Kick-off: robotic lawn mower

We sell garden machines online, and our customers with large or steep lawns keep asking for a robotic mower that needs no boundary wire. We plan 30,000 a year at a shelf price of about €1,900, so the factory cost has to stay near €700.

What it must do:
- Keep 2,500 m² of lawn cut twice a week, on slopes up to 35 degrees.
- Cut at least 300 mm wide, at any height from 25 to 90 mm, set without tools.
- Measure no more than 820 x 570 x 290 mm and weigh no more than 16 kg, so that one person can unpack it and carry it with one hand.
- Run on 18 V, like the rest of our range.
- Use our existing dock. The mower drives in nose first. Two sprung contacts, 110 mm apart, press down on it about 160 mm above the lawn and deliver 21 V at up to 5 A.
- Live outdoors all season and stand hosing down, IPX5.
- Meet EN 50636-2-107. The blades must be at rest within 2 s of a stop command or of the machine being lifted.

It travels by parcel carrier. In its carton it must survive a 600 mm drop and still work when it is switched on. Returns cost us more than parts, so the owner must be able to change blades and battery with one screwdriver.

We are a plastics moulder with an assembly line. Metalwork is bought to drawing. Tool money is tight, and separate left and right tools for working parts need a good reason. The line has power screwdrivers and hand presses, and no time for shimming or fitting.

The designer's answer:

## What 35 degrees and 2,500 m² demand

I plan for 14 kg, or 137 N. With a rolling resistance of 0.15, a 35 degree climb needs 137 × (sin 35° + 0.15 cos 35°) = 95 N. The slope leaves 112 N pressing on the grass, so the wheels need a grip coefficient of 0.85 even if every wheel drives.

Two cuts a week make 5,000 m². At 0.4 m/s and 349 mm of width the mower covers 500 m²/h, or about 350 after overlap and turns. The discs take 2 × 0.2 N m × 293 rad/s = 117 W, rolling 8 W and the electronics 8 W. At an assumed 75% efficiency, an 18 V, 10 Ah pack lasts one hour. With about 2.2 hours of charging, the week takes some 46 hours.

## Choices that fix the layout

| Question | Chosen | Rejected, and why |
|---|---|---|
| Driven wheels | Three, the rear one steered | Two driven rear wheels carry about 76 N uphill and would need a grip of 95/76 = 1.25. Four driven wheels scrub the grass in turns unless they are steered, and with steering they add a gear motor, which the cost aim rules out. |
| Cutting | Two staggered discs, 253 mm long over the tips | One 300 mm disc saves a motor, but adds 47 mm of length and cuts 49 mm narrower. |
| Deck guidance | Parallel links | For cuts of 25 to 90 mm, a telescopic post must close to 58 mm and open to 123. Two stages can't do that. |
| Lift sensing | Each wheel drops | A floating shell would let antenna and camera move against the wheels. |

A satellite antenna replaces the wire, and a stereo camera sees obstacles. The antenna cover is the highest point, at 259 mm.

## Keeping three wheels pulling

I estimate 38 N under each front wheel on the level and 18 N on the full climb. Shared by load, the climb asks 15 N × 0.111 m = 1.7 N m of each front wheel. Reversing up the same slope puts about 44 N on each and asks 4.2 N m. The front gear motors give 5 N m rated and 10 peak.

The rear wheel needs 65 N × 0.060 m = 3.9 N m uphill. At the 16 kg allowed it would need 3.9 × 16/14 = 4.5, which its hub motor gives rated, with a peak of 7. A lighter and perhaps cheaper one, rated for 3.5, would run 0.4 N m above its rating on a long climb.

Turning the rear wheel on the spot takes roughly 0.85 × 76 N × 15 mm = 1 N m. A worm motor and a 2:1 gear pair give 3.3. A side force of 65 N at the ground bends the kingpin by 9.2 N m at the fork's crown. There it is 16 mm outside and 11 inside, which gives 29 MPa, or 87 if the sharp shoulder triples it; 303 yields at 190. The bore carries the motor's lead.

## A deck that lifts and floats

Links 112 mm long swing 21 degrees each way and take the cut from 20 to 100 mm. The lift acts 58 mm from their front pivots. A deck of about 2 kg therefore loads the nut with 20 × 112/58 = 39 N, against 180 N rated. The yoke only rests on the nut, so a bump can push the deck up.

The blades swing on their screws and fold inside the disc's 82 mm radius when they hit something. The shield's wall is closed toward the rear wheel: a gap there would let in a foot or a child's hand, and no grass has to enter from behind. Steered, the wheel sweeps 60 mm round its kingpin and stays 25 mm clear of the wall.

## Knowing when it is lifted or has hit something

Three wheels stand on any ground without suspension. The front swing axles are there so that a lifted wheel can fall, about 16 mm, and carry a magnet away from its sensor. Their springs are nearly slack at the bottom: 13 N on the wheel keeps an axle off its stop, and the steepest climb leaves 18. Across that slope, the 26 N that a climb shifts over the 399 mm wheelbase become 26 × 399/441 = 24 N over the front track, and the upper wheel keeps 31 − 24 = 7 N. Its axle can then drop and stop the discs. Even with the front wheels set out to the 570 mm allowed, it would keep only 31 − 26 × 399/514 = 11 N. An accelerometer on the main board therefore tells the control the slope. Above 20 degrees the mower drives only straight up and down, and turns on flatter ground; where there is none, it backs down with its discs stopped. At 35 degrees a climb takes 13 N from each front wheel and a traverse 24 from the upper one, so the worst diagonal takes √(13² + 24²) = 27.3. At 20 degrees that wheel keeps 38 × cos 20° − 27.3 × sin 20°/sin 35° = 19 N. The rear kingpin slides 5 mm in its bearings for the same purpose.

The bumper moves 18 mm, and its switches open after 0.8. I estimate 12 mm of braking on the level. Down 35 degrees a grip of 0.85 leaves 95 − 79 = 16 N, which takes 70 mm from 0.4 m/s, so it must descend at under half that speed.

## Materials and processes at 30,000 a year

| Pieces | Material | Process and what it asks |
|---|---|---|
| Top shell, antenna cover | ASA | Moulded and painted; at least 1 degree on the shell's outer walls |
| Skirt, pod, stop key, wheel covers | ASA | Moulded |
| Chassis, lid, deck shield, grip, hatch | PP-GF30 | Moulded; ribs instead of thick walls |
| Bumper | PP | Moulded |
| Links, yoke, discs, rims, steering gear, lead guard | PA6-GF30 | Moulded |
| Steering cover and bridge | PBT-GF30 | Moulded, seats bored; damp doesn't swell the bearing seats |
| Swing axles, fork | Aluminium A380 | Die-cast, then machined at the fits |
| Wheel and disc hubs | Sintered stainless steel | Pressed to a constant section |
| Kingpin | Stainless steel 303 | Turned |
| Blades | Stainless steel 420 | Stamped, hardened, ground |
| Panel, lights | PC | Moulded |
| Charging contacts | Phosphor bronze | Stamped, nickel-plated |
| Flat gaskets | EPDM foam | Die-cut |

Tool money decides two shapes. The axle casting is symmetrical about its middle plane, so one die serves both sides. Both deck links come from one mould, although only the upper one uses its lift slots. Only lights and vent trims come left and right, to follow the shell.

## Bought parts

I buy all seven motors, the battery, antenna, camera, vision computer, sensors, bearings and M12 connectors. The front gear motors come with the wheel bearings and a lip seal in the nose, so the line fits no separate wheel bearings.

## Water and leads

Main board, vision computer and battery share one tub. Its silicone seal is 5 mm high and squeezed to 4. Foam gaskets close the battery hatch, steering cover and lift motor, and a membrane vent evens out the pressure.

Front motor leads leave at the swing axis, where they bend by a few degrees and hardly stretch. Hard stops limit the steering to just over 90 degrees each way and protect the rear lead. All leads from the shell end in three differently coded plugs on the right wall of the rear bay, so no lead passes through the lid.

## Building and servicing it

1. Fit sockets, lift and links to the chassis, then the bumper.
2. Fit the rear unit from below and its bridge from above.
3. Hang axles and deck.
4. Fit boards, seal and lid.
5. Lower the dressed shell, screw it on and plug it in from below.
6. Add grip, skirt, battery, hatch and wheels.

Nothing is shimmed, but glue and the hot tip for the blade inserts go beyond the line's screwdrivers and presses; the buyer has yet to agree.

The owner turns the mower over. A blade has one screw and the battery hatch four. For the carton drop, the pack stands in the hatch's tub with at most 0.6 mm of play at each side, and a foam pad under the lid's ribs holds it down.

## Check against the brief

| Target | Verdict |
|---|---|
| 2,500 m² twice a week | About 46 hours a week on paper, longer on slopes that it must descend slowly or back down; to be tested |
| 35 degrees | Within the motors' ratings straight up and down, but missed across the slope (upper wheel's load), which needs front axles that stay up at the 31 − 27 = 4 N of the worst diagonal, or the buyer's leave, still open; grip of 0.85, rear motor heat and the 20 degrees up to which it may turn to be tested |
| Width 300 mm | Met, 349 |
| Height 25 to 90 mm, no tools | Met, 20 to 100, by motor |
| 820 x 570 x 290 mm | Met, 741 x 513 x 259 |
| 16 kg, one-hand carry | Mass met, 14 kg; strength of the tail grip to be tested |
| 18 V | Met |
| Dock | Contacts placed as asked, 110 mm apart and about 160 up, and 21 V suits 5 cells × 4.2 V; steering them home within their 10 mm of width and heating at 5 A to be tested |
| Outdoors all season, IPX5 | To be tested; UV-stabilised grades still to be chosen |
| EN 50636-2-107, blades at rest in 2 s | Not met while the deck shield is open in front; with its bars, to be tested |
| 600 mm carton drop | To be tested |
| Blades and battery with one screwdriver | Met |
| €700 | Not costed, quotes needed; three wheels, one axle die and one link mould serve it |

Weak spots still open:
- The deck can't float upward at a cut of 100 mm, and its brackets then come within about 0.5 mm of the floor, where clippings may pack. Ending the lift at 90 would leave 10 mm.
- Only 5 N separates the steepest climb from the point where a front axle reaches its droop stop, and the sensor trips 1 mm sooner. Weight must move forward, or from the axles to the chassis.
- The deck shield is open in front, so the reach to the blades needs the standard's probes. This one can't stay: a foot or a child's hand could get in, so the opening needs bars ahead of the shield's edge, as the blade tips pass level with it. The spacing of the bars has to be tried with the probes and in tall grass, which they may flatten.
- The vision computer gives off 6 W inside a sealed tub; how hot that gets in the sun has to be worked out.

The model below doesn't have these bars yet. I hold back its release until they are worked out.

design.py (build123d, millimetres) builds the pieces and their assembly, and ends with product, the parts list, where each made piece names the folder of its shop programs. Its other words: bodies: what moves as one, the first standing still; joins: how the copies of a body hold; joints: a tree, each at 0 in the pose drawn; stops: copies that meet at the end of a range; loops: pins that close a linkage; couples: gears, screws, belts and cables; followers: pushed along until they touch; rolls: how it runs on the floor; springs: their two ends; cables: drawn only; order: each copy with the way it comes from, and how far; show: about six seconds of the product at work; along: threaded on before the wire is fixed; carries: the load of its use; yearly: how many are made in a year; spec: the ratings, loads, sizes and flows of such a product; aside: pushed off its place meanwhile; drives: what moves each axis. Part 1 of 4:

FILE: design.py
"""Three-wheeled, all-wheel-drive robotic lawn mower with two floating discs.

x to the mower's right, y forward from the front axle, z up from the lawn. It stands at a cutting height of 60.
"""
import functools
import math

from build123d import *


# Mouldings and their thread-forming screws
WALL, FRAME_WALL, TRIM_WALL, PANEL_WALL = 2.8, 3, 2.4, 2
DRAFT = 0.6  # the least, on ribs and cores
BOSS, PILOT, CLEAR = 9, 3.3, 4.5  # for screws of 4.2
SMALL_BOSS, SMALL_PILOT, SMALL_CLEAR = 6.5, 2.3, 3.2  # for screws of 2.9
SEAM = 0.3  # gap between covers
GLUE = 0.1  # bond line

# Creases of the top shell: right half, from the middle of the tail to the middle of the nose
SHOULDER = [(0, -507, 227), (60, -501, 225), (110, -480, 218), (146, -443, 205), (177, -390, 197), (186, -300, 199), (189, -200, 202), (196, -123, 206), (218, -60, 228),
            (227, 12, 241), (229, 76, 216), (229, 119, 168), (226, 141, 124), (211, 156, 113), (170, 180, 112), (89, 207, 112), (0, 215, 112)]
RIDGE = [(0, -493, 239), (54, -487, 237), (97, -466, 231), (113, -425, 229), (118, -376, 229), (122, -296, 229), (126, -200, 229), (142, -122, 231), (177, -58, 243),
         (196, 10, 250), (199, 70, 227), (199, 106, 190), (195, 125, 164), (182, 138, 149), (153, 158, 141), (84, 190, 138), (0, 200, 136)]
VALLEY = [(0, -481, 241), (47, -476, 240), (83, -457, 236), (98, -421, 235), (103, -374, 235), (107, -295, 235), (111, -200, 235), (119, -120, 231), (128, -55, 223),
          (133, 8, 212), (132, 62, 192), (129, 96, 175), (124, 119, 163), (116, 136, 155), (102, 152, 151), (60, 178, 147), (0, 187, 145)]
HOOD = [(0, -468, 242), (38, -464, 242), (66, -447, 240), (80, -416, 240), (85, -372, 240), (88, -295, 240), (90, -200, 240), (92, -120, 238), (92, -52, 230),
        (90, 8, 217), (86, 60, 198), (82, 92, 183), (77, 114, 172), (70, 132, 165), (60, 146, 160), (36, 164, 155), (0, 172, 153)]
SPINE = [(0, -468, 242), (0, -458, 243), (0, -441, 244), (0, -413, 245), (0, -370, 245), (0, -295, 245), (0, -200, 245), (0, -120, 243), (0, -52, 235),
         (0, 8, 222), (0, 60, 202), (0, 92, 187), (0, 114, 176), (0, 132, 168), (0, 146, 163), (0, 161, 157), (0, 172, 153)]
# Creases of the side bands and of the skirt, likewise
BAND_EDGE = [(0, -490, 132), (59, -492, 132), (105, -486, 132), (141, -462, 132), (172, -432, 133), (199, -393, 135), (221, -334, 139), (230, -255, 141), (229, -180, 140), (225, -131, 139), (200, -60, 139), (0, -40, 139)]
BAND_TOP = [(0, -450, 172), (48, -450, 172), (88, -444, 172), (124, -425, 172), (156, -402, 171), (184, -375, 167), (206, -330, 162), (214, -256, 161), (213, -182, 162), (210, -132, 162), (185, -72, 162), (0, -58, 162)]
BAND_ROOT = [(0, -420, 176), (35, -420, 176), (68, -415, 176), (98, -400, 176), (125, -382, 176), (148, -358, 175), (165, -320, 174), (172, -255, 173), (172, -185, 173), (170, -138, 173), (152, -95, 173), (0, -88, 173)]
SKIRT_EDGE = [(0, -516, 96), (61, -511, 96), (112, -496, 96), (152, -472, 96), (188, -441, 97), (221, -401, 98), (247, -340, 100), (255, -256, 103), (253, -180, 104), (243, -131, 104), (205, -60, 104), (0, -30, 104)]
SKIRT_TOP = [(0, -508, 109), (59, -502, 109), (106, -486, 109), (140, -461, 110), (171, -431, 111), (197, -391, 113), (219, -333, 116), (228, -255, 120), (227, -180, 123), (224, -131, 125), (190, -68, 128), (0, -48, 128)]
SKIRT_FOOT, BAND_FRONT, NOSE_FOOT = 47, -131, 108
SEAM_Y, SEAM_Z, SEAM_SLOPE = -510, 106, 0.04  # the shell's lower edge rises from the tail
ARCH = [(-124, 160), (-98, 198), (-58, 221), (10, 234), (70, 210), (110, 168), (128, 132)]  # y, z
ARCH_PLAN = [(184, -140), (300, -140), (300, 140), (208, 140), (219, 118), (219, 12), (208, -60), (184, -122)]
SKIRT_SCREWS, SKIRT_SEAT_Z = [(206, -165), (206, -270), (184, -382)], 139
SKIRT_TAIL_SCREW, SKIRT_SEAMS_X, SKIRT_SEAM_Y = (138, -420), (82, 91), -338
RIB_ZONE, SKIRT_RIBS, RIB_TOP = (0.135, 0.58), 13, 89  # share of the half outline that is ribbed

# What the shell carries
WELL_Z = 233
ANTENNA_Y, ANTENNA_R, HEIGHT = -131, 72, 259
ANTENNA_SCREWS = [(58 * math.sin(math.radians(a)), ANTENNA_Y - 58 * math.cos(math.radians(a))) for a in (0, 120, 240)]
KEY_FRONT, KEY_TRAVEL, KEY_Y, KEY_POST = -304, 4, -328, 7
KEY_POSTS = [(44, -315), (44, -344)]  # round the switch: a press at any edge moves it 1.4 or more
PANEL_PLAN = [(82, KEY_FRONT, 1), (83, -219, 8), (40, -170, 1)]
KEY_PLAN = [(36, -361, 150), (70, -353, 12), (82, -338, 12), (82, KEY_FRONT - 2 * SEAM, 1)]
PANEL_SCREWS = [(x, y) for x in (58, -58) for y in (-292, -228)] + [(0, -294), (0, -221)]
WELL_DRAINS, DRAIN = [(74, -296), (74, -316), (74, -226), (20, -352)], 6
KEYPAD_Y, KEYPAD_Z, KEYPAD_SIZE, KEYPAD_HOLES = -258, 237, (82, 52), [(35, 20), (20, -7)]
KEYPAD_PILOT = 8.8  # depth of the blind holes in its posts
KEYPAD_LEAD, KEYPAD_NOTCH, KEYPAD_PAD = (29, 6), 10, 1.2  # the lead leaves through a notch and a grommet on a pad
UPSTAND, UPSTAND_WALL, MAT_RIM, MAT_SQUEEZE = (88, 58, 6), 1.8, 2.5, 0.5  # the wall round the keypad board, and the rim that seals it
KEY_SWITCH, KEY_GAP, LAMPS_X, LAMP_HIGH = 4.3, 0.4, (-9, 0, 9), 1.1  # Omron B3S, 0.25 of travel: a key closes it while still proud of the panel
KEYS_Y, KEYS_X, DISPLAY_Y, DISPLAY_Z = -274, (-30, -10, 10, 30), -248, 247.5
RAIN_Y, RAIN_Z = -451, 244
POD_TOP, POD_NOSE, POD_LEAN, LENS_X, LENS_DROP, WINDOW = 240, 98, 20, 30, 22, 27.6
WINDOW_RIM, CHIN, CHIN_Y, CHIN_LUG_X = (1.6, 1.2), (88, 2.6, 6), -22, 28  # rim: wide, high; chin: wide, thick, deep
POD_ROOF = [(44, -76, 1), (71, -45, 1), (43, 135, 1)]
POD_EAVE = [(48, -80, 1), (78, -47, 1), (50, 135, 1)]
POD_FOOT = [(52, -84, 1), (92, -52, 1), (68, 135, 1)]
POD_PADS = [(38, 45, 203, 211), (52, -22, 221, 229)]  # x, y, underside, top
GRIP_PLAN = [(56, 144, 8), (79, 161, 8), (79, 200, 8), (54, 217, 8)]  # x, z
GRIP_BAR = [(56, 181, 5), (69, 188, 4), (69, 198, 4), (50, 209, 5)]
BAR_Y, BAR_R, BAR_CHAMFER = -506, 300, 3  # its face is curved in plan
GRIP_BACK, GRIP_SCREW = -476, (58, 173)
FINGER_WIDE, FINGER_LIP_Y, FINGER_Z = 96, -498, 172  # the way in behind the bar
LIGHT_PLAN = [(72, 117, 2), (160, 116, 40), (192, 122, 18), (207, 142, 20), (203, 168, 1), (190, 144, 25), (160, 136, 60), (78, 132, 3)]  # x, z
LIGHT_PLANE = ((72, 198, 125), (0.45, 1, 0.6))  # a point and the normal
LIGHT_LED, LIGHT_TAB = (112, 174, 125), (71, 122)
VENT_PLAN = [(125, -100, 0.6), (138, 0, 300), (137, 70, 20), (124, 86, 10), (100, 100, 0.8), (116, 62, 20), (120, 0, 300)]
CONTACT_X, CONTACT_WIDTH, CONTACT_SHEET, CONTACT_BEND, CONTACT_SCREW_Y = 55, 10, 1.2, 2.4, 147
CONTACT_LINE = [(141, 146), (158, 146), (163, 162), (184, 155.5), (194, 140.4)]  # y, z of its middle; pressed, its tip lands on the shell

# Bumper
BUMPER_PLAN = [(0, 224), (45, 222), (89, 216), (135, 203), (175, 188), (212, 169), (250, 143)]
BUMPER_Z, BUMPER_HIGH, BUMPER_DEEP, BUMPER_HALF, BUMPER_TRAVEL = 92, 30, 24, 243, 18
BUMPER_END_Y = 133  # its ends stop short of the wheels by the travel
RISER = [(68, 100, 1), (54, 120, 3)]  # x, z
BUMPER_POST_X, BUMPER_POST, GUIDE_BORE, SPACER, BUMPER_SWITCH_X = 104, 8, 8.8, 40, 70
STOP_SWITCH, BUMPER_SWITCH = (6, 9), (20, 22)  # travel, length of the stem
SWITCH_HEAD = 10  # each plunger stands its travel and 1 above it

# Chassis
FLOOR_Z = 175
FLOOR_TOP = FLOOR_Z + FRAME_WALL
FLOOR_PLAN = [(111, -473, 14), (146, -436, 14), (168, -365, 10), (168, -122, 10), (180, -102, 10), (180, 58, 6)]
ARCH_WALL, BAY_WELL = (178, -96, -36, 136), (84, -351, 13, 8)  # x, from y, to y, foot; x, y, diameter, depth
NOSE_HALF, NOSE_Y, NOSE_Z, NOSE_KNEE, NOSE_FOOT_Z = 125, 153, 128, (58, 86), 78
NOSE_FACE, NOSE_BACK = 152.8, 149.8  # its front wall, at the height of the bumper
SLEEVE_END = NOSE_BACK + SPACER - BUMPER_TRAVEL
BAY_PLAN, BAY_Z = [(NOSE_HALF, -466, 21), (NOSE_HALF, -332, 8)], 104
RIM_PLAN = [(127, -468, 25), (127, -60, 30), (74, 28, 19)]  # middle of the seal
RIM_Z, GROOVE_W, GROOVE_Z, SEAL_W, SEAL_SQUEEZE = 183, 4.6, 179, 3.1, 1
LID_SCREWS = [(134.5, -398), (134.5, -300), (134.5, -195), (134.5, -90), (107, -12), (22, 35.5), (92, -475.5)]
LID_TOP, LID_NOSE, LID_KNEE, LID_BEVEL = 220, 209, -100, 12
SHELL_SCREWS = [(154, -338, FLOOR_TOP), (106, 124, NOSE_Z)]
BOARD_Y, BOARD_Z, BOARD_SIZE, BOARD_HOLES, BOARD_THICK = -222, 185, (180, 130), (85, 60), 1.6
PLUGS = {"battery": (-62, -277), "charge": (-80, -271), "rear drop": (-44, -280), "rear wheel": (-24, -279), "stop": (0, -280), "steering angle": (18, -280), "steering": (45, -280), "lamps": (68, -279),
         "left disc": (-80, -232), "right disc": (80, -232), "left wheel": (-60, -165), "right wheel": (60, -165), "left drop": (-83, -192), "right drop": (83, -192), "left bump": (-83, -180), "right bump": (83, -180),
         "lift": (22, -164), "lift home": (39, -164), "vision": (-26, -164), "keypad": (0, -218)}
VISION_Y, VISION_SIZE, VISION_HOLES = -112, (100, 60), (45, 25)
BATTERY_X, BATTERY_Z, BATTERY_SIZE, BATTERY_PLAY = -95, 84, (46, 76, 116), 0.6
HATCH_SIZE, HATCH_SCREW = (57, 112), (13, 48)
PAD, PAD_SHEET, GASKET, GASKET_SHEET = 3.4, 5, 1.3, 2  # foam, squeezed and as cut
GASKET_STOP, SMALL_GASKET_STOP = 9, 5.4  # pads round the screws, on which the covers seat
LEAD_HOLE, GROMMET_HOLE, VENT_HOLE, MOTOR_LEAD, THIN_LEAD, WIRE = 11, 18, 12, 5, 2.4, 2  # a plug passes each grommet's hole
NOSE_GROMMET, DISC_GROMMETS, VENT = (86, -26), [(-106, -270), (106, -112)], (-70, -72)
TWIN_HOLE = 3  # a bore for each lead in the shared grommets, so far from the middle
ANTENNA_LEAD, CAMERA_LEAD = (0, ANTENNA_Y), (34, -38)
SOCKET_YS, SOCKET_Z, SOCKET_THREAD = (-355, -379, -403), 122, 16  # the shell's leads plug into the right wall of the bay
SOCKET_SEAL, SEAL_GROOVE = (17, 1.5), (16.6, 20.6, 1.15)  # O-ring: bore, cord; its groove: bore, outside, depth
PLUG_OUT, PLUG_ARM = 25, 26
LANE_X, LANE_Z, LANE_FORKS = 143, 196, (-290, -170, -50)  # forks under the shell hold the leads from the nose

# Front wheels and their swing axles
AXLE_Z, WHEEL_X, WHEEL_WIDE, WHEEL_TURN = 111, 197, 50, 46
RIM_R, TREAD_R, STUD_ROWS, SPOKES = 97.5, 102.5, 16, 5
HUB_IN, HUB_OUT, WEB_Z, WHEEL_WASHER = 2, 32, 29, (6.4, 17, 3)
HUB_FLATS, HUB_BOSS, HUB_LIP, HUB_EYE = 22, 31, 1.5, 19  # the metal hub and the nylon round it
HOOK_R, HOOK_WIDE, BARB, BARB_Z, HOOK_ANGLES = 89, 12, 0.8, WEB_Z - 0.3, (54, 126, 234, 306)
SHAFT, SHAFT_FLAT, SHAFT_COLLAR, SHAFT_END = 12, 4.5, 18, WHEEL_X + HUB_OUT - 1  # it ends short, so that the screw clamps the hub
MOTOR_D, MOTOR_L, MOTOR_FACE, MOTOR_PCD = 52, 90, 166, 43
MOTOR_NOSE, MOTOR_NOSE_LONG, MOTOR_SEAT = 34, 29, 34.05  # the nose holds the wheel's only bearings
HOUSING_IN, HOUSING_D, BULKHEAD, FIN_D, FIN_PITCH = 74, 61, 5, 68, 11
SWING_X, TRUNNION_Y, TRUNNION, CAP_SPAN, CAP_THICK = 58, 39, 12, 14, 3.5
POST, LUG_THICK, SPRING_SEAT_Z, BUMP, DROOP = (165, 44), 5, 150, 4, 11
BUMP_ANGLE, DROOP_ANGLE = (round(math.degrees(math.atan(gap / (POST[0] + edge - SWING_X))), 1) for gap, edge in ((BUMP, 6.3), (DROOP, 8)))
HALL_SIZE, HALL_REACH, HALL_TAIL = (11, 22, 3), 13, 5  # from its screw to its element, and to its lead
DROP_X, DROP_Z = 143, 153

# Steered rear wheel
KINGPIN_Y, REAR_R, HUB_MOTOR_D, REAR_WIDE, STEER_RANGE = -399, 60, 104, 38, 90
LEG_IN, LEG_OUT, CROWN_Z, FORK_BORE, FORK_BOSS, FORK_SLOT = 29.5, 33.5, 142, 16, 13, 8.1
REAR_LEAD, REAR_LEAD_AT, GUARD_WALL, GUARD_SCREWS = 3.5, (26.4, 125.3), 1.5, [(20.5, 9), (20.5, -9)]  # the lead turns at this x and z
KINGPIN_D, KINGPIN_BORE, KINGPIN_COLLAR, KINGPIN_FLAT, KINGPIN_TOP = 20, 11, 22, 8.5, 207
KINGPIN_BEARING, BEARING_SEAT = (20, 32, 7, 23.8), 31.92  # 6804: bore, outside, width, inner ring; 60 K of warmth take 0.05 of the grip
DOME_Z, SEAL_Z, LOWER_BEARING_Z, BRIDGE_Z, UPPER_BEARING_Z, SENSOR_Z = 145, 152.5, 155, 180, 182, 196
REAR_DROP, RING_MAGNET, REAR_SENSOR = 5, (20.1, 26, 3), (-24.5, 208.5)  # lifted, the wheel falls by its own 13 N and takes its magnet from the sensor at this x and z
COVER_HALF, COVER_HOLE, COVER_SCREW, END_FLOAT = 66, 116, 52, 0.2
MODULE, PINION_TEETH, GEAR_TEETH, GEAR_Z, GEAR_WIDE = 1.5, 20, 40, 165.5, 8
PINION_X = MODULE * (PINION_TEETH + GEAR_TEETH) / 2
BRIDGE_POSTS, BRIDGE_POST, BRIDGE_COLLAR = [(0, 40), (-40, 0), (0, -40)], 10.6, 2
POST_CONE, POST_SHORT = 30, 0.2  # the posts end short of the bridge, so that its screws draw their cones tight
SENSOR_EARS = [(-18, 18), (-18, -18)]
STEER_MOTOR_HOLES = [(x, y) for x in (-35, 13) for y in (-15, 15)]

# Cutting deck, its parallel links and its lift
CUT_Z, CUT_RANGE = 60, (20, 100)
DISCS = [(-85, -152), (85, -226)]
DISC_R, DISH_R, DISH_FLAT, DISH_DEEP, DISC_WALL = 82, 53, 25, 9, 2.5
DISC_Z, BLADE_R, HUB_SCREW_R, HUB_D, HUB_THICK = CUT_Z + 1, 66, 13, 35, 7
BLADE_SIZE, BLADE_TAIL, BLADE_HOLE, BLADE_BEVEL = (35.5, 18, 0.6), 12, 5.3, 20
HUB_Z = DISC_Z + DISH_DEEP + DISC_WALL
SHIELD_Z, SHIELD_FRONT, GUARD_Z, SPINDLE_PCD, SPINDLE_PILOT = 84, -61, 56, 46, 22
SHIELD_PLAN = [(-186, SHIELD_FRONT, 4), (-186, -262, 75), (-25, -280, 20), (40, -325, 30), (186, -331, 96), (186, SHIELD_FRONT, 4)]
LINK_Y, LINK_LENGTH, LINK_ZS, LINK_HALF, LINK_HIGH, LUG_X, PIN = 60, 112, (92, 128), 29, 12, 31.5, 6
PIN_SEAT, LINK_BUSH, BUSH_SEAT, LINK_EYE = PIN - 0.08, (6.04, 8, 8), 7.94, 13  # the pins are tight in their brackets and turn in bushes
LIFT_Y, YOKE_ROOF, YOKE_SKIRT, YOKE_R, YOKE_ARM, YOKE_SOCKET, YOKE_PIN, NUT_HIGH = 2, 3, 45, 10.4, 24.4, 10.5, 30, 6.8
CUFF, CUFF_HIGH = 15, 4  # collars of the bellows
HOME_X, HOME_POST, HOME_SENSOR_X = 19.5, 23, 22.5  # the yoke's magnet, and its sensor on the floor
LIFT_MOTOR_HOLES = [(x, y) for x in (-25, 8) for y in (-9, 9)]
LINK_SWING = math.degrees(math.asin((CUT_RANGE[1] - CUT_Z) / LINK_LENGTH))
NUT_Z = LINK_ZS[1] + YOKE_ROOF - NUT_HIGH
LIFT = round((LINK_Y - LIFT_Y) * math.tan(math.radians(LINK_SWING)), 1)  # of the nut, each way

# Coil springs: wire, outside, active coils, free length, fitted length. As fitted they give 42, 8 and 1.5 N
AXLE_SPRING = (1.8, 19, 5, 48.2, SPRING_SEAT_Z - AXLE_Z - LUG_THICK / 2)
BUMPER_SPRING = (1.4, 18.5, 8, 59.5, 50)
KEY_SPRING = (0.6, 9, 5, 19, 15)


UP, FORWARD, RIGHT = Vector(0, 0, 1), Vector(0, 1, 0), Vector(1, 0, 0)
FRONT = Plane.XZ  # x and z as they are; its height is -y
FAR = 600


def tan(degrees):
    return math.tan(math.radians(degrees))


def both(points):
    """Points of the right half and their twins on the left."""
    return [(way * p[0], *p[1:]) for p in points for way in (1, -1)]


def whole(half):
    """A closed outline from its right half, given from the rear to the front."""
    return [*half, *((-x, y, r) for x, y, r in reversed(half))]


def oblong(wide, long, r, x=0, y=0):
    return [(x + u * wide / 2, y + v * long / 2, r) for u, v in ((1, -1), (1, 1), (-1, 1), (-1, -1))]


def outline(corners, z=0, grow=0):
    """A closed wire through corners (x, y, radius), anticlockwise, moved outward by grow."""
    points, edges, ends = [Vector(c[0], c[1], z) for c in corners], [], []
    for k, point in enumerate(points):
        come, go = (point - points[k - 1]).normalized(), (points[(k + 1) % len(points)] - point).normalized()
        turn = math.atan2(come.cross(go).Z, come.dot(go))
        out = (come + go).cross(UP).normalized()
        corner = point + out * (grow / math.cos(turn / 2))
        radius = max(corners[k][2] + math.copysign(1, turn) * grow, 0.3) if len(corners[k]) > 2 else 0
        run = radius * abs(math.tan(turn / 2))
        ends.append((corner - come * run, corner + go * run))
        middle = corner - out * math.copysign(radius * (1 / math.cos(turn / 2) - 1), turn)
        edges.append([Edge.make_three_point_arc(ends[k][0], middle, ends[k][1])] if radius else [])
    return Wire([e for k, arc in enumerate(edges) for e in (*arc, Edge.make_line(ends[k][1], ends[(k + 1) % len(ends)][0]))])


def prism(corners, start, end, draft=0, grow=0, plane=Plane.XY):
    """An outline drawn from one height to another; it narrows on the way by the draft."""
    if not draft:
        return Solid.extrude(plane * Face(outline(corners, start, grow)), plane.z_dir * (end - start))
    return Solid.make_loft([plane * outline(corners, start, grow), plane * outline(corners, end, grow - tan(draft) * abs(end - start))], True)


def across(profile, start=-FAR, end=FAR):
    """A side view (y, z) drawn along x."""
    return prism(profile, start, end, plane=Plane.YZ)


def peg(at, d, length, draft=0, way=UP):
    """A round pin of diameter d at the given point; it narrows by the draft along its length, which may be negative."""
    plane = Plane(at, z_dir=way * math.copysign(1, length))
    if not draft:
        return Solid.make_cylinder(d / 2, abs(length), plane)
    return Solid.make_cone(d / 2, d / 2 - tan(draft) * abs(length), abs(length), plane)


def boss(at, length, d=BOSS, way=UP):
    """A screw boss from its free end back to the wall that carries it."""
    return peg(at, d, length, -DRAFT, way)


def pilot(at, length, d=PILOT, way=UP):
    """The cored hole for a thread-forming screw, with its lead-in."""
    return peg(at, d, length, DRAFT, way) + peg(at, d + 1, math.copysign(0.9, length), 35, way)


def turned(profile):
    """A solid of revolution about z from its half section (r, z)."""
    return Solid.revolve(Face(Wire.make_polygon([(r, 0, z) for r, z in profile])), 360, Axis.Z)


def ring(bore, outside, start, end):
    return turned([(bore / 2, start), (outside / 2, start), (outside / 2, end), (bore / 2, end)])


def flatted(d, flat, start, end, draft=0):
    """A round with one flat toward +x."""
    return peg((0, 0, start), d, end - start, draft) - prism(oblong(d, 2 * d, 0.5, flat + d / 2), start, end, -draft)


def solid(*shapes):
    return shapes[0].fuse(*shapes[1:]) if len(shapes) > 1 else shapes[0]


def heading(row, j):
    before = row[j - 1] if j else Vector(-row[1].X, row[1].Y, row[1].Z)
    after = row[j + 1] if j + 1 < len(row) else Vector(-row[-2].X, row[-2].Y, row[-2].Z)
    return ((row[j] - before).normalized() + (after - row[j]).normalized()).normalized()


def skin(creases, foot, draft, depth=0, spine=None, smooth=0):
    """A symmetric body: a drafted wall up to the first crease, ruled facets from crease to crease, the last `smooth` of them blended, and a crown over the spine. depth sinks all faces."""
    rows = [[Vector(p) for p in row] for row in creases]
    steps = [sum((row[j + 1] - row[j]).length for row in rows) / len(rows) for j in range(len(rows[0]) - 1)]
    knots = [sum(steps[:j]) for j in range(len(steps) + 1)]
    plan = [Vector(p.X, p.Y) for p in rows[0]]
    outward = [heading(plan, j).cross(UP) for j in range(len(plan))]
    rows.insert(0, [p + (out * tan(draft) - UP) * (p.Z - foot) for p, out in zip(rows[0], outward)])
    crown = [Vector(p) for p in spine] if spine else [Vector(0, p.Y, p.Z) for p in rows[-1]]
    sunk = [[] for _ in rows]
    for i, row in enumerate(rows):
        for j, p in enumerate(row):
            way, rise = heading(row, j), (rows + [crown])[i + 1][j] - p
            below = way.cross(p - rows[i - 1][j]).normalized() if i > 1 else outward[j]
            above = way.cross(rise).normalized() if i and rise.length > 1 else below
            sunk[i].append(p - (above + below) * (depth / (1 + above.dot(below))))

    def curve(row, side, ends=None):
        return Edge.make_spline([(side * p.X, p.Y, p.Z) for p in row], ends or [(side, 0, 0), (-side, 0, 0)], parameters=knots, scale=False)

    right, left = ([curve(row, side) for row in sunk] for side in (1, -1))
    faces = [Face(Wire([right[0], left[0]]))]
    for lines in (right, left):
        faces += [Face.make_surface_from_curves(a, b) for a, b in zip(lines, lines[1:len(lines) - smooth])]
        if smooth:
            faces += Shell.make_loft([Wire([line]) for line in lines[-smooth - 1:]]).faces()
    if spine:
        middle = [sunk[-1][0], *(crown[j] - RIGHT.cross(heading(crown, j)) * depth for j in range(1, len(crown) - 1)), sunk[-1][-1]]
        ends = [(crown[1] - crown[0]).normalized() * 0.1, (crown[-1] - crown[-2]).normalized() * 0.1]
        faces += Shell.make_loft([Wire([line]) for line in (left[-1], curve(middle, 1, ends), right[-1])]).faces()
    else:
        faces.append(Face.make_surface_from_curves(left[-1], right[-1]))
    return Solid(Shell(faces)).fix()


# ---- Top shell and skirt ----

def seam_z(y):
    return SEAM_Z + (y - SEAM_Y) * SEAM_SLOPE


@functools.cache
def hull(depth=0):
    """Roof, fenders and nose."""
    return skin([SHOULDER, RIDGE, VALLEY, HOOD], 60 - depth, 1, depth, SPINE, 2)


def behind_wheels(depth=0):
    return across([(-FAR, 0), (BAND_FRONT + 4 - depth, 0), (BAND_FRONT - 1 - depth, 190), (-FAR, 190)])


def well(grow=0):
    """The sunken tray for antenna cover, control panel and stop key."""
    tray = whole([*KEY_PLAN[:-1], *PANEL_PLAN[1:]])
    return prism(tray, WELL_Z - grow, HEIGHT, -2, SEAM + grow) + peg((0, ANTENNA_Y, WELL_Z - grow), 2 * (ANTENNA_R - 2 + grow), 30, -2)


@functools.cache
def shell_body(depth=0):
    bands = skin([BAND_EDGE, BAND_TOP, BAND_ROOT], 70 - depth, 4, depth) & behind_wheels(depth)
    return hull(depth) + bands - well(depth)


def under_shell(reach=FAR):
    """What lies below the shell's edge: the seam to the skirt, the wheel arches and the bumper's notch."""
    below = across([(-FAR, -9), (FAR, -9), (FAR, NOSE_FOOT), (0, NOSE_FOOT), (-100, seam_z(-100)), (-FAR, seam_z(-FAR))])
    line = [Vector(0, y, z) for y, z in [(-126, 95), *ARCH, (134, 95)]]
    arch = Solid.extrude(Face(Wire([Edge.make_spline(line), Edge.make_line(line[-1], line[0])])), (reach, 0, 0)) & prism(ARCH_PLAN, 0, 300)
    notch = prism(whole(RISER), -170, -FAR, grow=1, plane=FRONT)
    return below.fuse(arch, arch.mirror(Plane.YZ), notch)


def grip_window(grow=0):
    return prism(whole(GRIP_PLAN), 488, FAR, -1, grow, FRONT)


def light_window(side, grow=0, draft=0.8):
    """Drawn along y; it widens toward the front by the draft."""
    (x0, y0, z0), normal = LIGHT_PLANE
    plane = Plane((x0, y0, z0), x_dir=(normal[1], -normal[0], 0), z_dir=-Vector(normal))
    corners = [(*tuple(plane.to_local_coords(Vector(x, y0 - normal[0] * (x - x0) - normal[2] * (z - z0), z)))[:2], r) for x, z, r in LIGHT_PLAN]
    window = Solid.make_loft([(plane * outline(corners, 0, grow + tan(draft) * (y + 2))).translate(FORWARD * y) for y in (-20, 30)], True)
    return window if side > 0 else window.mirror(Plane.YZ)


def vent_window(side, grow=0):
    window = prism(VENT_PLAN, 140, HEIGHT, grow=grow)
    return window if side > 0 else window.mirror(Plane.YZ)


KEYPAD_SCREWS = [(x, KEYPAD_Y + y) for x, y in both(KEYPAD_HOLES)]
KEYPAD_GROMMET = (KEYPAD_LEAD[0], KEYPAD_Y + KEYPAD_LEAD[1], WELL_Z + KEYPAD_PAD)
UPSTAND_Z = DISPLAY_Z - PANEL_WALL - MAT_RIM + MAT_SQUEEZE


def lead_fork(y):
    """Two prongs that hang from the roof, with the leads one above the other between them."""
    foot = LANE_Z - 4
    return prism(oblong(9, 1.3, 0.3, LANE_X, y), foot, HEIGHT, -DRAFT) - prism(oblong(WIRE + 0.5, 6, 0.3, LANE_X, y), foot, LANE_Z + 4 * WIRE + 0.5, DRAFT)


def make_top_shell():
    under_well, foot = WELL_Z - WALL, CONTACT_LINE[0][1] + CONTACT_SHEET / 2
    seats = [*both(SHELL_SCREWS), *((x, y, SKIRT_SEAT_Z) for x, y in both(SKIRT_SCREWS))]
    upstand = oblong(*UPSTAND, 0, KEYPAD_Y)
    with BuildPart() as shell:
        add(shell_body())
        add(shell_body(WALL), mode=Mode.SUBTRACT)
        add(under_shell(), mode=Mode.SUBTRACT)
        add([grip_window(), light_window(1), light_window(-1), vent_window(1), vent_window(-1)], mode=Mode.SUBTRACT)
        # Bosses for chassis, skirt and charging contacts
        posts = [boss(at, 52) for at in seats] + [boss((x, CONTACT_SCREW_Y, foot), 20, SMALL_BOSS) for x in (CONTACT_X, -CONTACT_X)]
        add(Compound(posts + [lead_fork(y) for y in LANE_FORKS]) & shell_body(WALL / 2))
        add([peg((x, y, low), 9, top - low) for x, y, low, top in both(POD_PADS)])
        add(peg((0, RAIN_Y, RAIN_Z), 22, -4.4))
        # Ribs that pass a blow on the stop key to the lid
        add([prism(oblong(32, 1.9, 0.4, x, KEY_Y), under_well + 1, LID_TOP + 0.5, 1) for x in (64, -64)])
        # The keypad's sealed room: its wall, the board's blind posts and the grommet's pad
        add(prism(upstand, UPSTAND_Z, WELL_Z - 1, -DRAFT) - prism(upstand, UPSTAND_Z, WELL_Z - 1, DRAFT, -UPSTAND_WALL))
        add([*(peg((x, y, KEYPAD_Z), SMALL_BOSS, -5, -1) for x, y in KEYPAD_SCREWS), peg(KEYPAD_GROMMET, GROMMET_HOLE + 5, -2)])
        add([boss((x, y, KEYPAD_Z - KEYPAD_PILOT - 1.7), 4.5, SMALL_BOSS) for x, y in KEYPAD_SCREWS])
        add([*(pilot((x, y, KEYPAD_Z), -KEYPAD_PILOT, SMALL_PILOT) for x, y in KEYPAD_SCREWS), peg(Vector(KEYPAD_GROMMET) - UP * FRAME_WALL, GROMMET_HOLE + 3, -2)], mode=Mode.SUBTRACT)
        add(Compound([pilot(at, 30) for at in seats]) & shell_body(WALL + 0.2), mode=Mode.SUBTRACT)
        add([pilot((x, CONTACT_SCREW_Y, foot), 10, SMALL_PILOT) for x in (CONTACT_X, -CONTACT_X)], mode=Mode.SUBTRACT)
        # Holes for screws, stop key, sensors, leads and rain water
        holes = [*((x, y, SMALL_CLEAR) for x, y in ANTENNA_SCREWS + PANEL_SCREWS), *((x, y, SMALL_CLEAR) for x, y, _, _ in both(POD_PADS)),
                 *((x, y, KEY_POST + 0.5) for x, y in both(KEY_POSTS)), (0, RAIN_Y, 10.3), *((x, y, LEAD_HOLE) for x, y in (ANTENNA_LEAD, CAMERA_LEAD, (0, KEY_Y))),
                 (*KEYPAD_GROMMET[:2], GROMMET_HOLE), *((x, y, DRAIN) for x, y in both(WELL_DRAINS))]
        add([peg((x, y, under_well - 35), d, 60) for x, y, d in holes], mode=Mode.SUBTRACT)
        add([prism(oblong(CONTACT_WIDTH + 1, 37, 0.5, x, 172.5), 135, 175) for x in (CONTACT_X, -CONTACT_X)], mode=Mode.SUBTRACT)
    return shell.part


def skirt_line(inset, z):
    """Points round the ribbed corner, so far inside the skirt's edge."""
    edge = Edge.make_spline([(x, y, z) for x, y, _ in SKIRT_EDGE[:-2]], [RIGHT, FORWARD])
    shares = [RIB_ZONE[0] + (RIB_ZONE[1] - RIB_ZONE[0]) * k / (SKIRT_RIBS + 1) for k in range(-1, SKIRT_RIBS + 3)]
    return [edge.position_at(s) + UP.cross(edge.tangent_at(s)) * inset for s in shares]


def skirt_strip(*levels):
    """A curved wall through levels, each given as (outer inset, inner inset, z, share left off at each end)."""
    wires = []
    for outer, inner, z, cut in levels:
        a, b = (Edge.make_spline(skirt_line(inset, z)).trim(cut, 1 - cut) for inset in (outer, inner))
        wires.append(Wire([a, Edge.make_line(a @ 1, b @ 1), b, Edge.make_line(b @ 0, a @ 0)]))
    return Solid.make_loft(wires, True)


def skirt_recess():
    """Its ends lean inward and round into its top."""
    recess = skirt_strip(*((-12, 6, z, cut) for z, cut in ((SKIRT_FOOT - 9, 0.01), (RIB_TOP - 7, 0.066), (RIB_TOP - 2, 0.08), (RIB_TOP, 0.1))))
    return [recess, recess.mirror(Plane.YZ)]


@functools.cache
def skirt_body(depth=0):
    below_seam = across([(-FAR, 0), (0, 0), (0, seam_z(0) - SEAM - depth), (-FAR, seam_z(-FAR) - SEAM - depth)])
    return skin([SKIRT_EDGE, SKIRT_TOP], SKIRT_FOOT - depth, 1.5, depth) & behind_wheels(depth) & below_seam


def skirt_wells():
    """Hollows of the towers that take the screws into the shell."""
    return [peg((x, y, SKIRT_SEAT_Z - WALL), 9, -40, -1) for x, y in both(SKIRT_SCREWS)]


def make_skirt():
    opening = whole([(84, -486, 60), (134, -450, 40), (170, -385, 60), (202, -300, 150), (202, -100, 1)])
    tail_x, tail_y = SKIRT_TAIL_SCREW
    seats = [*((x, y, SKIRT_SEAT_Z) for x, y in both(SKIRT_SCREWS)), *((x, tail_y, BAY_Z + 6) for x in (tail_x, -tail_x))]
    with BuildPart() as skirt:
        add(skirt_body())
        add(skirt_body(WALL), mode=Mode.SUBTRACT)
        add(prism(opening, 0, 150, 0.6, 1.1), mode=Mode.SUBTRACT)
        add(skirt_recess(), mode=Mode.SUBTRACT)
        # Ribs, the wall behind them and the webs that close its ends
        back = skirt_strip((13.4, 15, SKIRT_FOOT + 1, 0.001), (12.7, 15.7, 125, 0.001))
        ribs = []
        for k, (top, inner) in enumerate(zip(skirt_line(1.2, 0), skirt_line(14, 0))):
            seat = Plane(inner, x_dir=top - inner, z_dir=UP)
            rib, web = [(SKIRT_FOOT + 2, 7, 2.4), (RIB_TOP + 2, 12.8, 3.2), (125, 13, 3.8)], [(SKIRT_FOOT + 2, 15, 1.8), (125, 16.4, 3.4)]
            if k not in (1, SKIRT_RIBS + 2):
                ribs.append(Solid.make_loft([seat * outline([(0, -t / 2), (long, -t / 2), (long, t / 2), (0, t / 2)], z) for z, long, t in (rib if 1 < k < SKIRT_RIBS + 2 else web)], True))
        corner = back.fuse(*ribs) & skirt_body(0.8)
        add([corner, corner.mirror(Plane.YZ)])
        # Seams beside the tail piece and ahead of the ribs
        seams = [prism(oblong(1.2, 40, 0.3, s * x, -500), 80, 120) for s in (1, -1) for x in SKIRT_SEAMS_X] + [prism(oblong(50, 1.2, 0.3, s * 235, SKIRT_SEAM_Y), 94, 125) for s in (1, -1)]
        add([seam - skirt_body(0.5) for seam in seams], mode=Mode.SUBTRACT)
        # Screw seats
        add([prism(oblong(26, 14, 6.5, s * (tail_x + 6), tail_y), BAY_Z + 1.6, BAY_Z + 6) for s in (1, -1)])
        add([peg((x, y, SKIRT_SEAT_Z), 13, seam_z(y) - 3.6 - SKIRT_SEAT_Z, -1) for x, y in both(SKIRT_SCREWS)])
        add([*skirt_wells(), *(peg(at, CLEAR, -4.4) for at in seats)], mode=Mode.SUBTRACT)
    return skirt.part


# ---- Bumper ----

def bumper_line():
    return Edge.make_spline([(x, y) for x, y in [*((-x, y) for x, y in BUMPER_PLAN[:0:-1]), *BUMPER_PLAN]])


def behind_bumper():
    edge = bumper_line().translate((0, -BUMPER_DEEP, 0))
    left, right = edge @ 0, edge @ 1
    rest = Wire.make_polygon([right, (FAR, right.Y), (FAR, 0), (-FAR, 0), (-FAR, left.Y), left], close=False)
    return Solid.extrude(Face(Wire([edge, *rest.edges()])), UP * HEIGHT) + prism(oblong(2 * FAR, BUMPER_END_Y, 1, 0, BUMPER_END_Y / 2), 0, HEIGHT)


def bumper_body(depth=0):
    line, sections, half = bumper_line(), [], BUMPER_HIGH / 2 - depth
    for k in range(15):
        at, way = line.position_at(k / 14), line.tangent_at(k / 14)
        front, back = at.Y - depth / way.X, at.Y - BUMPER_DEEP - 3 - depth
        corners = [(back, -half), (front - 2, 0.6 - half), (front, 3 - half), (front, half - 7 + depth / 2), (front - 6 + depth / 2, half - 0.6), (back, half)]
        sections.append(Wire.make_polygon([(at.X, y, BUMPER_Z + z) for y, z in corners]))
    bar = Solid.make_loft(sections) & prism(whole([(BUMPER_HALF + 1, 100, 1), (BUMPER_HALF - 2, 260, 1)]), 0, 200, grow=-depth)
    riser = prism(whole(RISER), -188 + depth, -218 + depth, 2, 0.4 - depth, FRONT)
    return bar + riser


def plunger_tip(switch):
    return SWITCH_HEAD + switch[0] + 1


def make_bumper():
    foot, spring_seat, plunger = NOSE_BACK + SPACER, NOSE_FACE + BUMPER_SPRING[4], NOSE_FACE + plunger_tip(BUMPER_SWITCH)
    with BuildPart() as bumper:
        add(bumper_body())
        add(bumper_body(WALL), mode=Mode.SUBTRACT)
        add(behind_bumper(), mode=Mode.SUBTRACT)
        # Bosses of the guide sleeves with stop shoulder and spring seat, and the pins that press the switches
        posts = []
        for x in (BUMPER_POST_X, -BUMPER_POST_X):
            posts.append(boss((x, foot, BUMPER_Z), 40, BUMPER_POST, FORWARD))
            for turn in (0, 90):
                seat = Plane((x, 0, BUMPER_Z), x_dir=RIGHT, z_dir=FORWARD).rotated((0, turn, 0))
                posts += [prism(oblong(long, 2, 0.4), y, 225, -DRAFT, plane=seat) for long, y in ((12.6, foot), (BUMPER_SPRING[1] + 1, spring_seat))]
        posts += [prism(oblong(*size, 0.5, x, BUMPER_Z), -plunger, -225, -DRAFT, plane=FRONT) for x in (BUMPER_SWITCH_X, -BUMPER_SWITCH_X) for size in ((8, 2), (2, 8))]
        add(solid(*posts) & (bumper_body(WALL / 2) + prism(oblong(240, 22, 1, 0, BUMPER_Z), -140, -198, plane=FRONT)))
        add([pilot((x, foot, BUMPER_Z), 18.5, way=FORWARD) for x in (BUMPER_POST_X, -BUMPER_POST_X)], mode=Mode.SUBTRACT)
    return bumper.part


# ---- Covers and trim ----

POD_FACE = Plane(Vector(0, POD_NOSE - LENS_DROP * tan(POD_LEAN), POD_TOP - LENS_DROP), x_dir=(-1, 0, 0), z_dir=(0, 1, -tan(POD_LEAN)))
BEZEL_FACE = POD_FACE.offset(-3)


def pod_body(depth=0):
    levels = [(POD_FOOT, 180 - depth), (POD_EAVE, POD_TOP - 6 - depth * 0.6), (POD_ROOF, POD_TOP - depth)]
    wires = [outline([c[:2] for c in whole(plan)], z, -depth * (0.6 if plan is POD_ROOF else 1)) for plan, z in levels]
    return Solid.make_loft(wires, True) - peg((0, ANTENNA_Y, 200), 2 * (ANTENNA_R - 0.5 + depth), 50, -1)


def before(plane):
    return prism(oblong(FAR, FAR, 1), 0, FAR, plane=plane)


def make_camera_pod():
    with BuildPart() as pod:
        add(pod_body())
        add(pod_body(TRIM_WALL), mode=Mode.SUBTRACT)
        add([before(POD_FACE), before(Plane((0, POD_NOSE - 0.6, 0), z_dir=FORWARD))], mode=Mode.SUBTRACT)
        add(hull(-SEAM), mode=Mode.SUBTRACT)
        add([boss((x, y, top), POD_TOP - 1 - top, SMALL_BOSS) for x, y, _, top in both(POD_PADS)])
        add([pilot((x, y, top), min(POD_TOP - 2 - top, 24), SMALL_PILOT) for x, y, _, top in both(POD_PADS)], mode=Mode.SUBTRACT)
    return pod.part


def make_camera_bezel():
    mouth = (pod_body(TRIM_WALL + GLUE) & prism(oblong(200, 120, 1), -3, 0, plane=BEZEL_FACE)) - hull(-2 * SEAM)
    with BuildPart() as bezel:
        face = BEZEL_FACE.to_local_coords(mouth)
        add(face - before(Plane((0, face.bounding_box().max.Y - 0.5, 0), z_dir=FORWARD)))
        add([peg((x, 0, -9), SMALL_BOSS, 7, -1) for x in (13, -13)])
        # Rim round the window, and the chin with its two lugs
        seat = WINDOW + 0.4
        with BuildSketch():
            SlotCenterToCenter(2 * LENS_X, seat + 2 * WINDOW_RIM[0])
        extrude(amount=WINDOW_RIM[1])
        add([prism(oblong(*CHIN[:2], 1, 0, CHIN_Y), 0, CHIN[2], 2), *(prism(oblong(5, 2.6, 1, s * CHIN_LUG_X, CHIN_Y + 2), 0, CHIN[2] - 1, 2) for s in (1, -1))])
        with BuildSketch(Plane.XY.offset(WINDOW_RIM[1])):
            SlotCenterToCenter(2 * LENS_X, seat)
        extrude(amount=-WINDOW_RIM[1] - 1.1, mode=Mode.SUBTRACT)
        add([peg((x, 0, -4), d, 4) for x, d in ((LENS_X, 18.4), (-LENS_X, 18.4), (0, 5.4))], mode=Mode.SUBTRACT)
        add([pilot((x, 0, -9), 6.8, SMALL_PILOT) for x in (13, -13)], mode=Mode.SUBTRACT)
    return bezel.part


def make_camera_window():
    with BuildPart() as window:
        with BuildSketch():
            SlotOverall(2 * LENS_X + WINDOW, WINDOW)
        extrude(amount=1)
    return window.part


def make_antenna_cover():
    top, r = HEIGHT - WELL_Z, ANTENNA_R
    with BuildPart() as cover:
        with BuildSketch(Plane.XZ):
            with BuildLine():
                Polyline((r - 4.6, 0), (r - 2.6, 0), (r - 2.2, 12), (r, 13.5), (r - 0.03, 16), (60, top - 3.4), (59.6, top - 4), (57.6, top - 3.6), (57.2, top - 2.6))
                TangentArc((0, top), (57.2, top - 2.6), tangent=(1, 0))
                Line((0, top), (0, top - TRIM_WALL))
                TangentArc((0, top - TRIM_WALL), (57, top - 5.8), tangent=(1, 0))
                Polyline((57, top - 5.8), (r - 4.9, 15), (r - 4.6, 0))
            make_face()
        revolve()
        add([boss((x, y - ANTENNA_Y, 0), top - 5.2, SMALL_BOSS) for x, y in ANTENNA_SCREWS])
        add([pilot((x, y - ANTENNA_Y, 0), 18, SMALL_PILOT) for x, y in ANTENNA_SCREWS], mode=Mode.SUBTRACT)
    return cover.part


def vault(rear, front, depth=0):
    """The crowned top that panel and stop key share; rear and front are (y, height at the sides, height in the middle)."""
    wires = []
    for y, side, middle in (rear, front):
        arc = Edge.make_three_point_arc((-90, y, side - depth), (0, y, middle - depth), (90, y, side - depth))
        wires.append(Wire([arc, *Wire.make_polygon([arc @ 1, (90, y, 220), (-90, y, 220), arc @ 0], close=False).edges()]))
    return Solid.make_loft(wires, True)


def panel_body(depth=0):
    top = vault((KEY_FRONT - 5, 242.5, 254), (-160, 240, 245), depth) & prism(whole(PANEL_PLAN), WELL_Z - depth, HEIGHT, 1, -depth)
    dent = prism(oblong(*UPSTAND, 0, KEYPAD_Y), DISPLAY_Z - depth, HEIGHT, -25, depth * 0.6)
    return top - dent - peg((0, ANTENNA_Y, 220), 2 * (ANTENNA_R + depth), 40, -1)


def make_control_panel():
    with BuildPart() as panel:
        add(panel_body())
        add(panel_body(PANEL_WALL), mode=Mode.SUBTRACT)
        add(Compound([boss((x, y, WELL_Z), 20, SMALL_BOSS) for x, y in PANEL_SCREWS]) & panel_body(1))
        add([pilot((x, y, WELL_Z), 9, SMALL_PILOT) for x, y in PANEL_SCREWS], mode=Mode.SUBTRACT)
        with BuildSketch(Plane.XY.offset(DISPLAY_Z)):
            with Locations([(x, KEYS_Y) for x in KEYS_X]):
                RectangleRounded(14.4, 10.4, 3)
            with Locations((0, DISPLAY_Y)):
                RectangleRounded(74.4, 24.4, 6)
        extrude(amount=3, both=True, mode=Mode.SUBTRACT)
    return panel.part


def make_key_mat():
    """Four keys and the window over the status lamps, in smoke-grey silicone that passes their light. The panel squeezes its rim, which is drawn free; its origin lies on the panel's underside."""
    rim, sheet, keys, window = oblong(*UPSTAND), (-0.1, -1.1), [(x, KEYS_Y - KEYPAD_Y) for x in KEYS_X], DISPLAY_Y - KEYPAD_Y
    board = KEYPAD_Z + BOARD_THICK - (DISPLAY_Z - PANEL_WALL)
    with BuildPart() as mat:
        add(prism(rim, *sheet))
        add(prism(rim, MAT_SQUEEZE / 2, MAT_SQUEEZE / 2 - MAT_RIM) - prism(rim, 1, -MAT_RIM, grow=-UPSTAND_WALL))
        add(prism(rim, sheet[1], -3.4, grow=-UPSTAND_WALL - 0.1) - prism(rim, sheet[1], -3.4, grow=-UPSTAND_WALL - 1))  # it locates the mat
        with BuildSketch(Plane.XY.offset(sheet[0])):
            with Locations(keys):
                RectangleRounded(14, 10, 2.8)
        extrude(amount=2.9)
        with BuildSketch(Plane.XY.offset(sheet[0])):
            with Locations((0, window)):
                RectangleRounded(74, 24, 5.8)
        extrude(amount=1.8)
        # Thin webs round the keys, the hollow of the window, plungers and light pipes
        add([prism(oblong(17.6, 13.6, 4.6, *at), sheet[1], sheet[0] - 0.6) - prism(oblong(14, 10, 2.8, *at), *sheet) for at in keys], mode=Mode.SUBTRACT)
        add(prism(oblong(71, 21, 4.3, 0, window), sheet[1], 0.2), mode=Mode.SUBTRACT)
        add([peg((x, y, board + KEY_SWITCH + KEY_GAP), 4, 2) for x, y in keys])
        add([peg((x, window, board + LAMP_HIGH + 0.5), 3.4, 5.8, -1) for x in LAMPS_X])
    return mat.part


def key_body(depth=0):
    foot = WELL_Z + KEY_TRAVEL
    cap = vault((-370, 243.5, 254), (KEY_FRONT + 5, 243.5, 256), depth) & prism(whole(KEY_PLAN), foot - depth, HEIGHT, 1, -depth)
    plateau = prism(oblong(104, 60, 2, 0, KEY_FRONT - 14), 249 - depth, HEIGHT - 1 - depth, 48, -depth * 0.45) & prism(whole(KEY_PLAN), foot, HEIGHT, 1, -depth - 0.1)
    slope = whole([(40, -367, 150), (76, -358, 12), (90, -340, 12), (90, -250, 1)])
    return (cap & prism(slope, 237, 262, 38, 1 - depth * 1.3)) + plateau


def make_stop_key():
    foot, seat = WELL_Z - WALL, WELL_Z + KEY_SPRING[4]
    with BuildPart() as key:
        add(key_body())
        add(key_body(TRIM_WALL), mode=Mode.SUBTRACT)
        # Guide posts, spring seats and the pad over the switch
        posts = [peg((x, y, foot), KEY_POST - 0.3, HEIGHT - foot, -DRAFT) for x, y in both(KEY_POSTS)]
        crosses = [*((x, y, seat, KEY_SPRING[1] + 1) for x, y in both(KEY_POSTS)), (0, KEY_Y, WELL_Z + plunger_tip(STOP_SWITCH), 13)]
        ribs = [prism(oblong(*size, 0.4, x, y), z, HEIGHT, -1) for x, y, z, long in crosses for size in ((long, 1.6), (1.6, long))]
        add([(shape & (key_body(TRIM_WALL / 2) + prism(oblong(100, 44, 1, 0, KEY_Y - 2), foot, WELL_Z + 5))) for shape in posts + ribs])
        add([pilot((x, y, foot), 19, SMALL_PILOT) for x, y in both(KEY_POSTS)], mode=Mode.SUBTRACT)
    return key.part


def grip_bar(depth=0):
    with BuildPart() as bar:
        add(prism(whole(GRIP_BAR), 470, 520, 2, 1 - depth, FRONT))
        add(peg((0, BAR_Y + BAR_R, 0), 2 * (BAR_R - depth), HEIGHT), mode=Mode.INTERSECT)
        if not depth:
            chamfer(bar.faces().sort_by(Axis.Y)[0].edges(), BAR_CHAMFER)
    return bar.part


def grip_recess(depth=0):
    """The hollow that the hand reaches into, less the bar; its floor slopes outward."""
    mouth, back = whole(GRIP_PLAN), whole([(54, 159, 8), (71, 170, 8), (72, 198, 8), (51, 213, 8)])
    hollow = Solid.make_loft([FRONT * outline(mouth, 512, depth - 3.2), FRONT * outline(back, -GRIP_BACK + WALL - depth, depth - 3)], True)
    return hollow - grip_bar(depth)


def finger_way():
    """Open from below, the hollow bar lets the fingers curl 30 deep behind its face and over its lip."""
    return prism(oblong(FINGER_WIDE, 20, 5, 0, FINGER_Z + 10), -GRIP_BACK - 1, -FINGER_LIP_Y, 1, plane=FRONT)


def make_tail_grip():
    with BuildPart() as grip:
        add((grip_window(-SEAM) & hull(-0.6)) - hull(WALL))
        add(grip_recess(WALL) & hull(1))
        add(grip_recess(), mode=Mode.SUBTRACT)
        add(grip_bar(WALL), mode=Mode.SUBTRACT)
        add(finger_way(), mode=Mode.SUBTRACT)
        add([peg((x, GRIP_BACK, z), CLEAR, -WALL, way=FORWARD) for x, z in both([GRIP_SCREW])], mode=Mode.SUBTRACT)
    return grip.part


def light_lens(side):
    x, y, z = LIGHT_LED
    with BuildPart() as lens:
        add((light_window(side, -0.2, -0.8) & hull(0.2)) - hull(WALL + 1.4))
        flange = light_window(side, 2.5, 0.8) + prism(oblong(10, 5, 0.3, side * LIGHT_TAB[0], LIGHT_TAB[1]), -150, -220, plane=FRONT)
        add((flange & hull(WALL + GLUE)) - hull(WALL + 1.4))
        add(peg((side * x, y, z), 8.4, 40, -1, FORWARD) & hull(WALL + 0.6))  # socket of the lamp
        add(peg((side * x, y, z), 5.2, 11, DRAFT, FORWARD), mode=Mode.SUBTRACT)
    return lens.part


def make_right_light():
    return light_lens(1)


def make_left_light():
    return light_lens(-1)


def vent_trim(side):
    with BuildPart() as trim:
        add(vent_window(side, 3) & hull(WALL + GLUE))
        add(hull(WALL + 2), mode=Mode.SUBTRACT)
    return trim.part


def make_right_vent_trim():
    return vent_trim(1)


def make_left_vent_trim():
    return vent_trim(-1)

def make_charging_contact():
    with BuildPart() as contact:
        with BuildLine(Plane.YZ) as line:
            FilletPolyline(*CONTACT_LINE, radius=CONTACT_BEND + CONTACT_SHEET / 2)
        with BuildSketch(Plane(line.line @ 0, x_dir=RIGHT, z_dir=FORWARD)):
            Rectangle(CONTACT_WIDTH, CONTACT_SHEET)
        sweep(path=line.wire())
        add(peg((0, CONTACT_SCREW_Y, CONTACT_LINE[0][1] - 1), SMALL_CLEAR, 2), mode=Mode.SUBTRACT)
    return contact.part


# ---- Front wheels; z points outward ----

def hub_hexagon():
    with BuildPart() as bar:
        with BuildSketch(Plane.XY.offset(HUB_IN)):
            fillet(RegularPolygon(HUB_FLATS / 2, 6, major_radius=False).vertices(), 1.5)
        extrude(amount=HUB_OUT - HUB_IN)
    return bar.part


def make_wheel_hub():
    """It takes the shaft's flat and the screw's clamp, and passes the torque to the nylon by its hexagon."""
    with BuildPart() as hub:
        add(hub_hexagon())
        add(flatted(SHAFT + 0.1, SHAFT_FLAT + 0.05, HUB_IN, HUB_OUT), mode=Mode.SUBTRACT)
    return hub.part


def make_wheel_rim():
    inside, lip, hub = RIM_R - 3, WHEEL_WIDE - 3, HUB_BOSS / 2
    with BuildPart() as rim:
        with BuildSketch(Plane.XZ):
            Polygon((inside + 0.4, 0), (RIM_R - 0.5, 0), (RIM_R, lip), (RIM_R + 3, lip), (RIM_R + 3, WHEEL_WIDE - 0.6), (RIM_R + 2.4, WHEEL_WIDE), (inside + 0.9, WHEEL_WIDE), (inside + 0.1, HUB_OUT),
                    (hub + 0.4, HUB_OUT), (hub - 1, HUB_OUT + HUB_LIP), (HUB_EYE / 2, HUB_OUT + HUB_LIP), (HUB_EYE / 2, HUB_IN - HUB_LIP), (hub, HUB_IN - HUB_LIP), (hub + 0.4, WEB_Z), (inside - 0.1, WEB_Z), align=None)
        revolve()
        with PolarLocations(0, 2 * SPOKES):  # ribs
            add(prism(oblong(inside - hub + 2, 2.2, 0.3, (inside + hub) / 2), WEB_Z + 1, 10, 0.7))
        # Room of the hub, and the slots of the cover's hooks
        add(hub_hexagon(), mode=Mode.SUBTRACT)
        add([prism(oblong(3.6, HOOK_WIDE + 0.6, 0.3, HOOK_R - 1.7), WEB_Z, HUB_OUT).rotate(Axis.Z, a) for a in HOOK_ANGLES], mode=Mode.SUBTRACT)
    return rim.part


def stud(long, wide, z, tip, root):
    seat = Plane((0, 0, z), x_dir=UP, z_dir=RIGHT)
    return prism(oblong(long, wide, 1), tip, root, -22, plane=seat)


def make_front_tyre():
    wide = WHEEL_WIDE - 3
    with BuildPart() as tyre:
        with BuildSketch(Plane.XZ):
            Polygon((RIM_R - 0.5, 0), (TREAD_R - 1.5, 0), (TREAD_R, 4), (TREAD_R, wide - 4), (TREAD_R - 1, wide), (RIM_R, wide), align=None)
        revolve()
        with PolarLocations(0, STUD_ROWS):
            add([stud(20, 4, wide / 2, AXLE_Z - 1, TREAD_R - 1), stud(3, 6, wide / 2, AXLE_Z, TREAD_R - 1)])
        with PolarLocations(0, STUD_ROWS, 180 / STUD_ROWS):
            add([stud(4, 4, z, AXLE_Z, TREAD_R - 1) for z in (8, wide - 8)])
    return tyre.part


def wheel_cover_body(depth=0):
    r, face = RIM_R - 3.1, WHEEL_WIDE
    side = [(r - depth, 38 - depth), (r - 0.2 - depth, face - 2.5)] if depth else [(r + 0.1, 38), (r + 0.7, face - 2), (r + 0.7, face - 0.4)]
    dish = turned([(0, 38 - depth), *side, (r - 1.5 - depth / 2, face + 0.6 - depth), (80, face + 1.6 - depth), (24, face - 1 - depth), (21, face - 3 - depth), (0, face - 2.4 - depth)])
    mouth, floor = [(25, -5, 2), (78, -20, 3), (89, -12, 3), (89, 12, 3), (78, 20, 3), (25, 5, 2)], [(32, -2.5, 1), (68, -7, 2), (75, -4, 2), (75, 4, 2), (68, 7, 2), (32, 2.5, 1)]
    pocket = Solid.make_loft([outline(floor, face - 8 - depth, depth / 2), outline(mouth, face + 2 - depth, depth / 2)], True)
    return dish.cut(*(pocket.rotate(Axis.Z, 360 * k / SPOKES) for k in range(SPOKES)))


def make_wheel_cover():
    with BuildPart() as cover:
        add(wheel_cover_body())
        add(wheel_cover_body(2.2), mode=Mode.SUBTRACT)
        with PolarLocations(0, SPOKES):
            add(prism(oblong(36, 2.4, 1, 53), WHEEL_WIDE - 9, WHEEL_WIDE - 6, 10))
        # Hooks that seat on the rim's web and catch behind it
        back, out = HOOK_R - 1.8, HOOK_R + BARB
        side = [(back, WEB_Z - 4), (HOOK_R - 0.6, WEB_Z - 4), (out, WEB_Z - 1), (out, BARB_Z), (HOOK_R, BARB_Z), (HOOK_R, HUB_OUT), (out, HUB_OUT), (out + 0.2, WHEEL_WIDE - 0.5), (back - 0.3, WHEEL_WIDE - 0.5)]
        hook = prism(side, -HOOK_WIDE, HOOK_WIDE, plane=FRONT) & prism(oblong(9, HOOK_WIDE, 0.3, HOOK_R), WEB_Z - 4, WHEEL_WIDE, -DRAFT)
        add([hook.rotate(Axis.Z, a) for a in HOOK_ANGLES])
    return cover.part


# ---- Chassis ----

def under_floor(rise=0):
    """All that lies below the floor and the lower nose deck; rise 0 is their underside."""
    back, front = (y + 0.4 * rise for y in NOSE_KNEE)
    nose = NOSE_Z - FRAME_WALL + rise
    return across([(-FAR, 0), (FAR, 0), (FAR, nose), (front, nose), (back, FLOOR_Z + rise), (-FAR, FLOOR_Z + rise)])


def bay(depth=0, top=FLOOR_TOP):
    """The deep rear bay for battery and steering."""
    return prism(whole(BAY_PLAN), top, BAY_Z + depth, 1, tan(1) * (top - FLOOR_TOP) - depth)


def fin(x0, y0, x1, y1, foot, root=3.6, top=FLOOR_Z + 1):
    """A rib that hangs from the floor."""
    return prism(oblong(abs(x1 - x0) + root, abs(y1 - y0) + root, 0.4, (x0 + x1) / 2, (y0 + y1) / 2), top, foot, DRAFT)


CAP_SCREWS = both([(SWING_X + dx, y) for dx in (CAP_SPAN, -CAP_SPAN) for y in (TRUNNION_Y, -TRUNNION_Y)])
COVER_SCREWS = [(x, KINGPIN_Y + y) for x, y in both([(COVER_SCREW, COVER_SCREW), (COVER_SCREW, -COVER_SCREW)])]
BOARD_SCREWS = [(x, BOARD_Y + y) for x, y in both([(BOARD_HOLES[0], k * BOARD_HOLES[1]) for k in (1, -1)])] + [(0, BOARD_Y - 25), (0, BOARD_Y + 25)]
VISION_SCREWS = [(x, VISION_Y + y) for x, y in both([(VISION_HOLES[0], k * VISION_HOLES[1]) for k in (1, -1)])]
MOTOR_GROMMETS = both([(SWING_X, 0)]) + DISC_GROMMETS
LIFT_SCREWS = [(-v, LIFT_Y + u) for u, v in LIFT_MOTOR_HOLES]
HATCH_HOLES = both([HATCH_SCREW, (HATCH_SCREW[0], -HATCH_SCREW[1])])
HATCH_SCREWS = [(BATTERY_X + x, KINGPIN_Y + y) for x, y in HATCH_HOLES]


def battery_way(x=0, y=0):
    """The opening through which the pack drops out."""
    return oblong(BATTERY_SIZE[0] + 2 * BATTERY_PLAY, BATTERY_SIZE[1] + 2 * BATTERY_PLAY, 6, x, y)
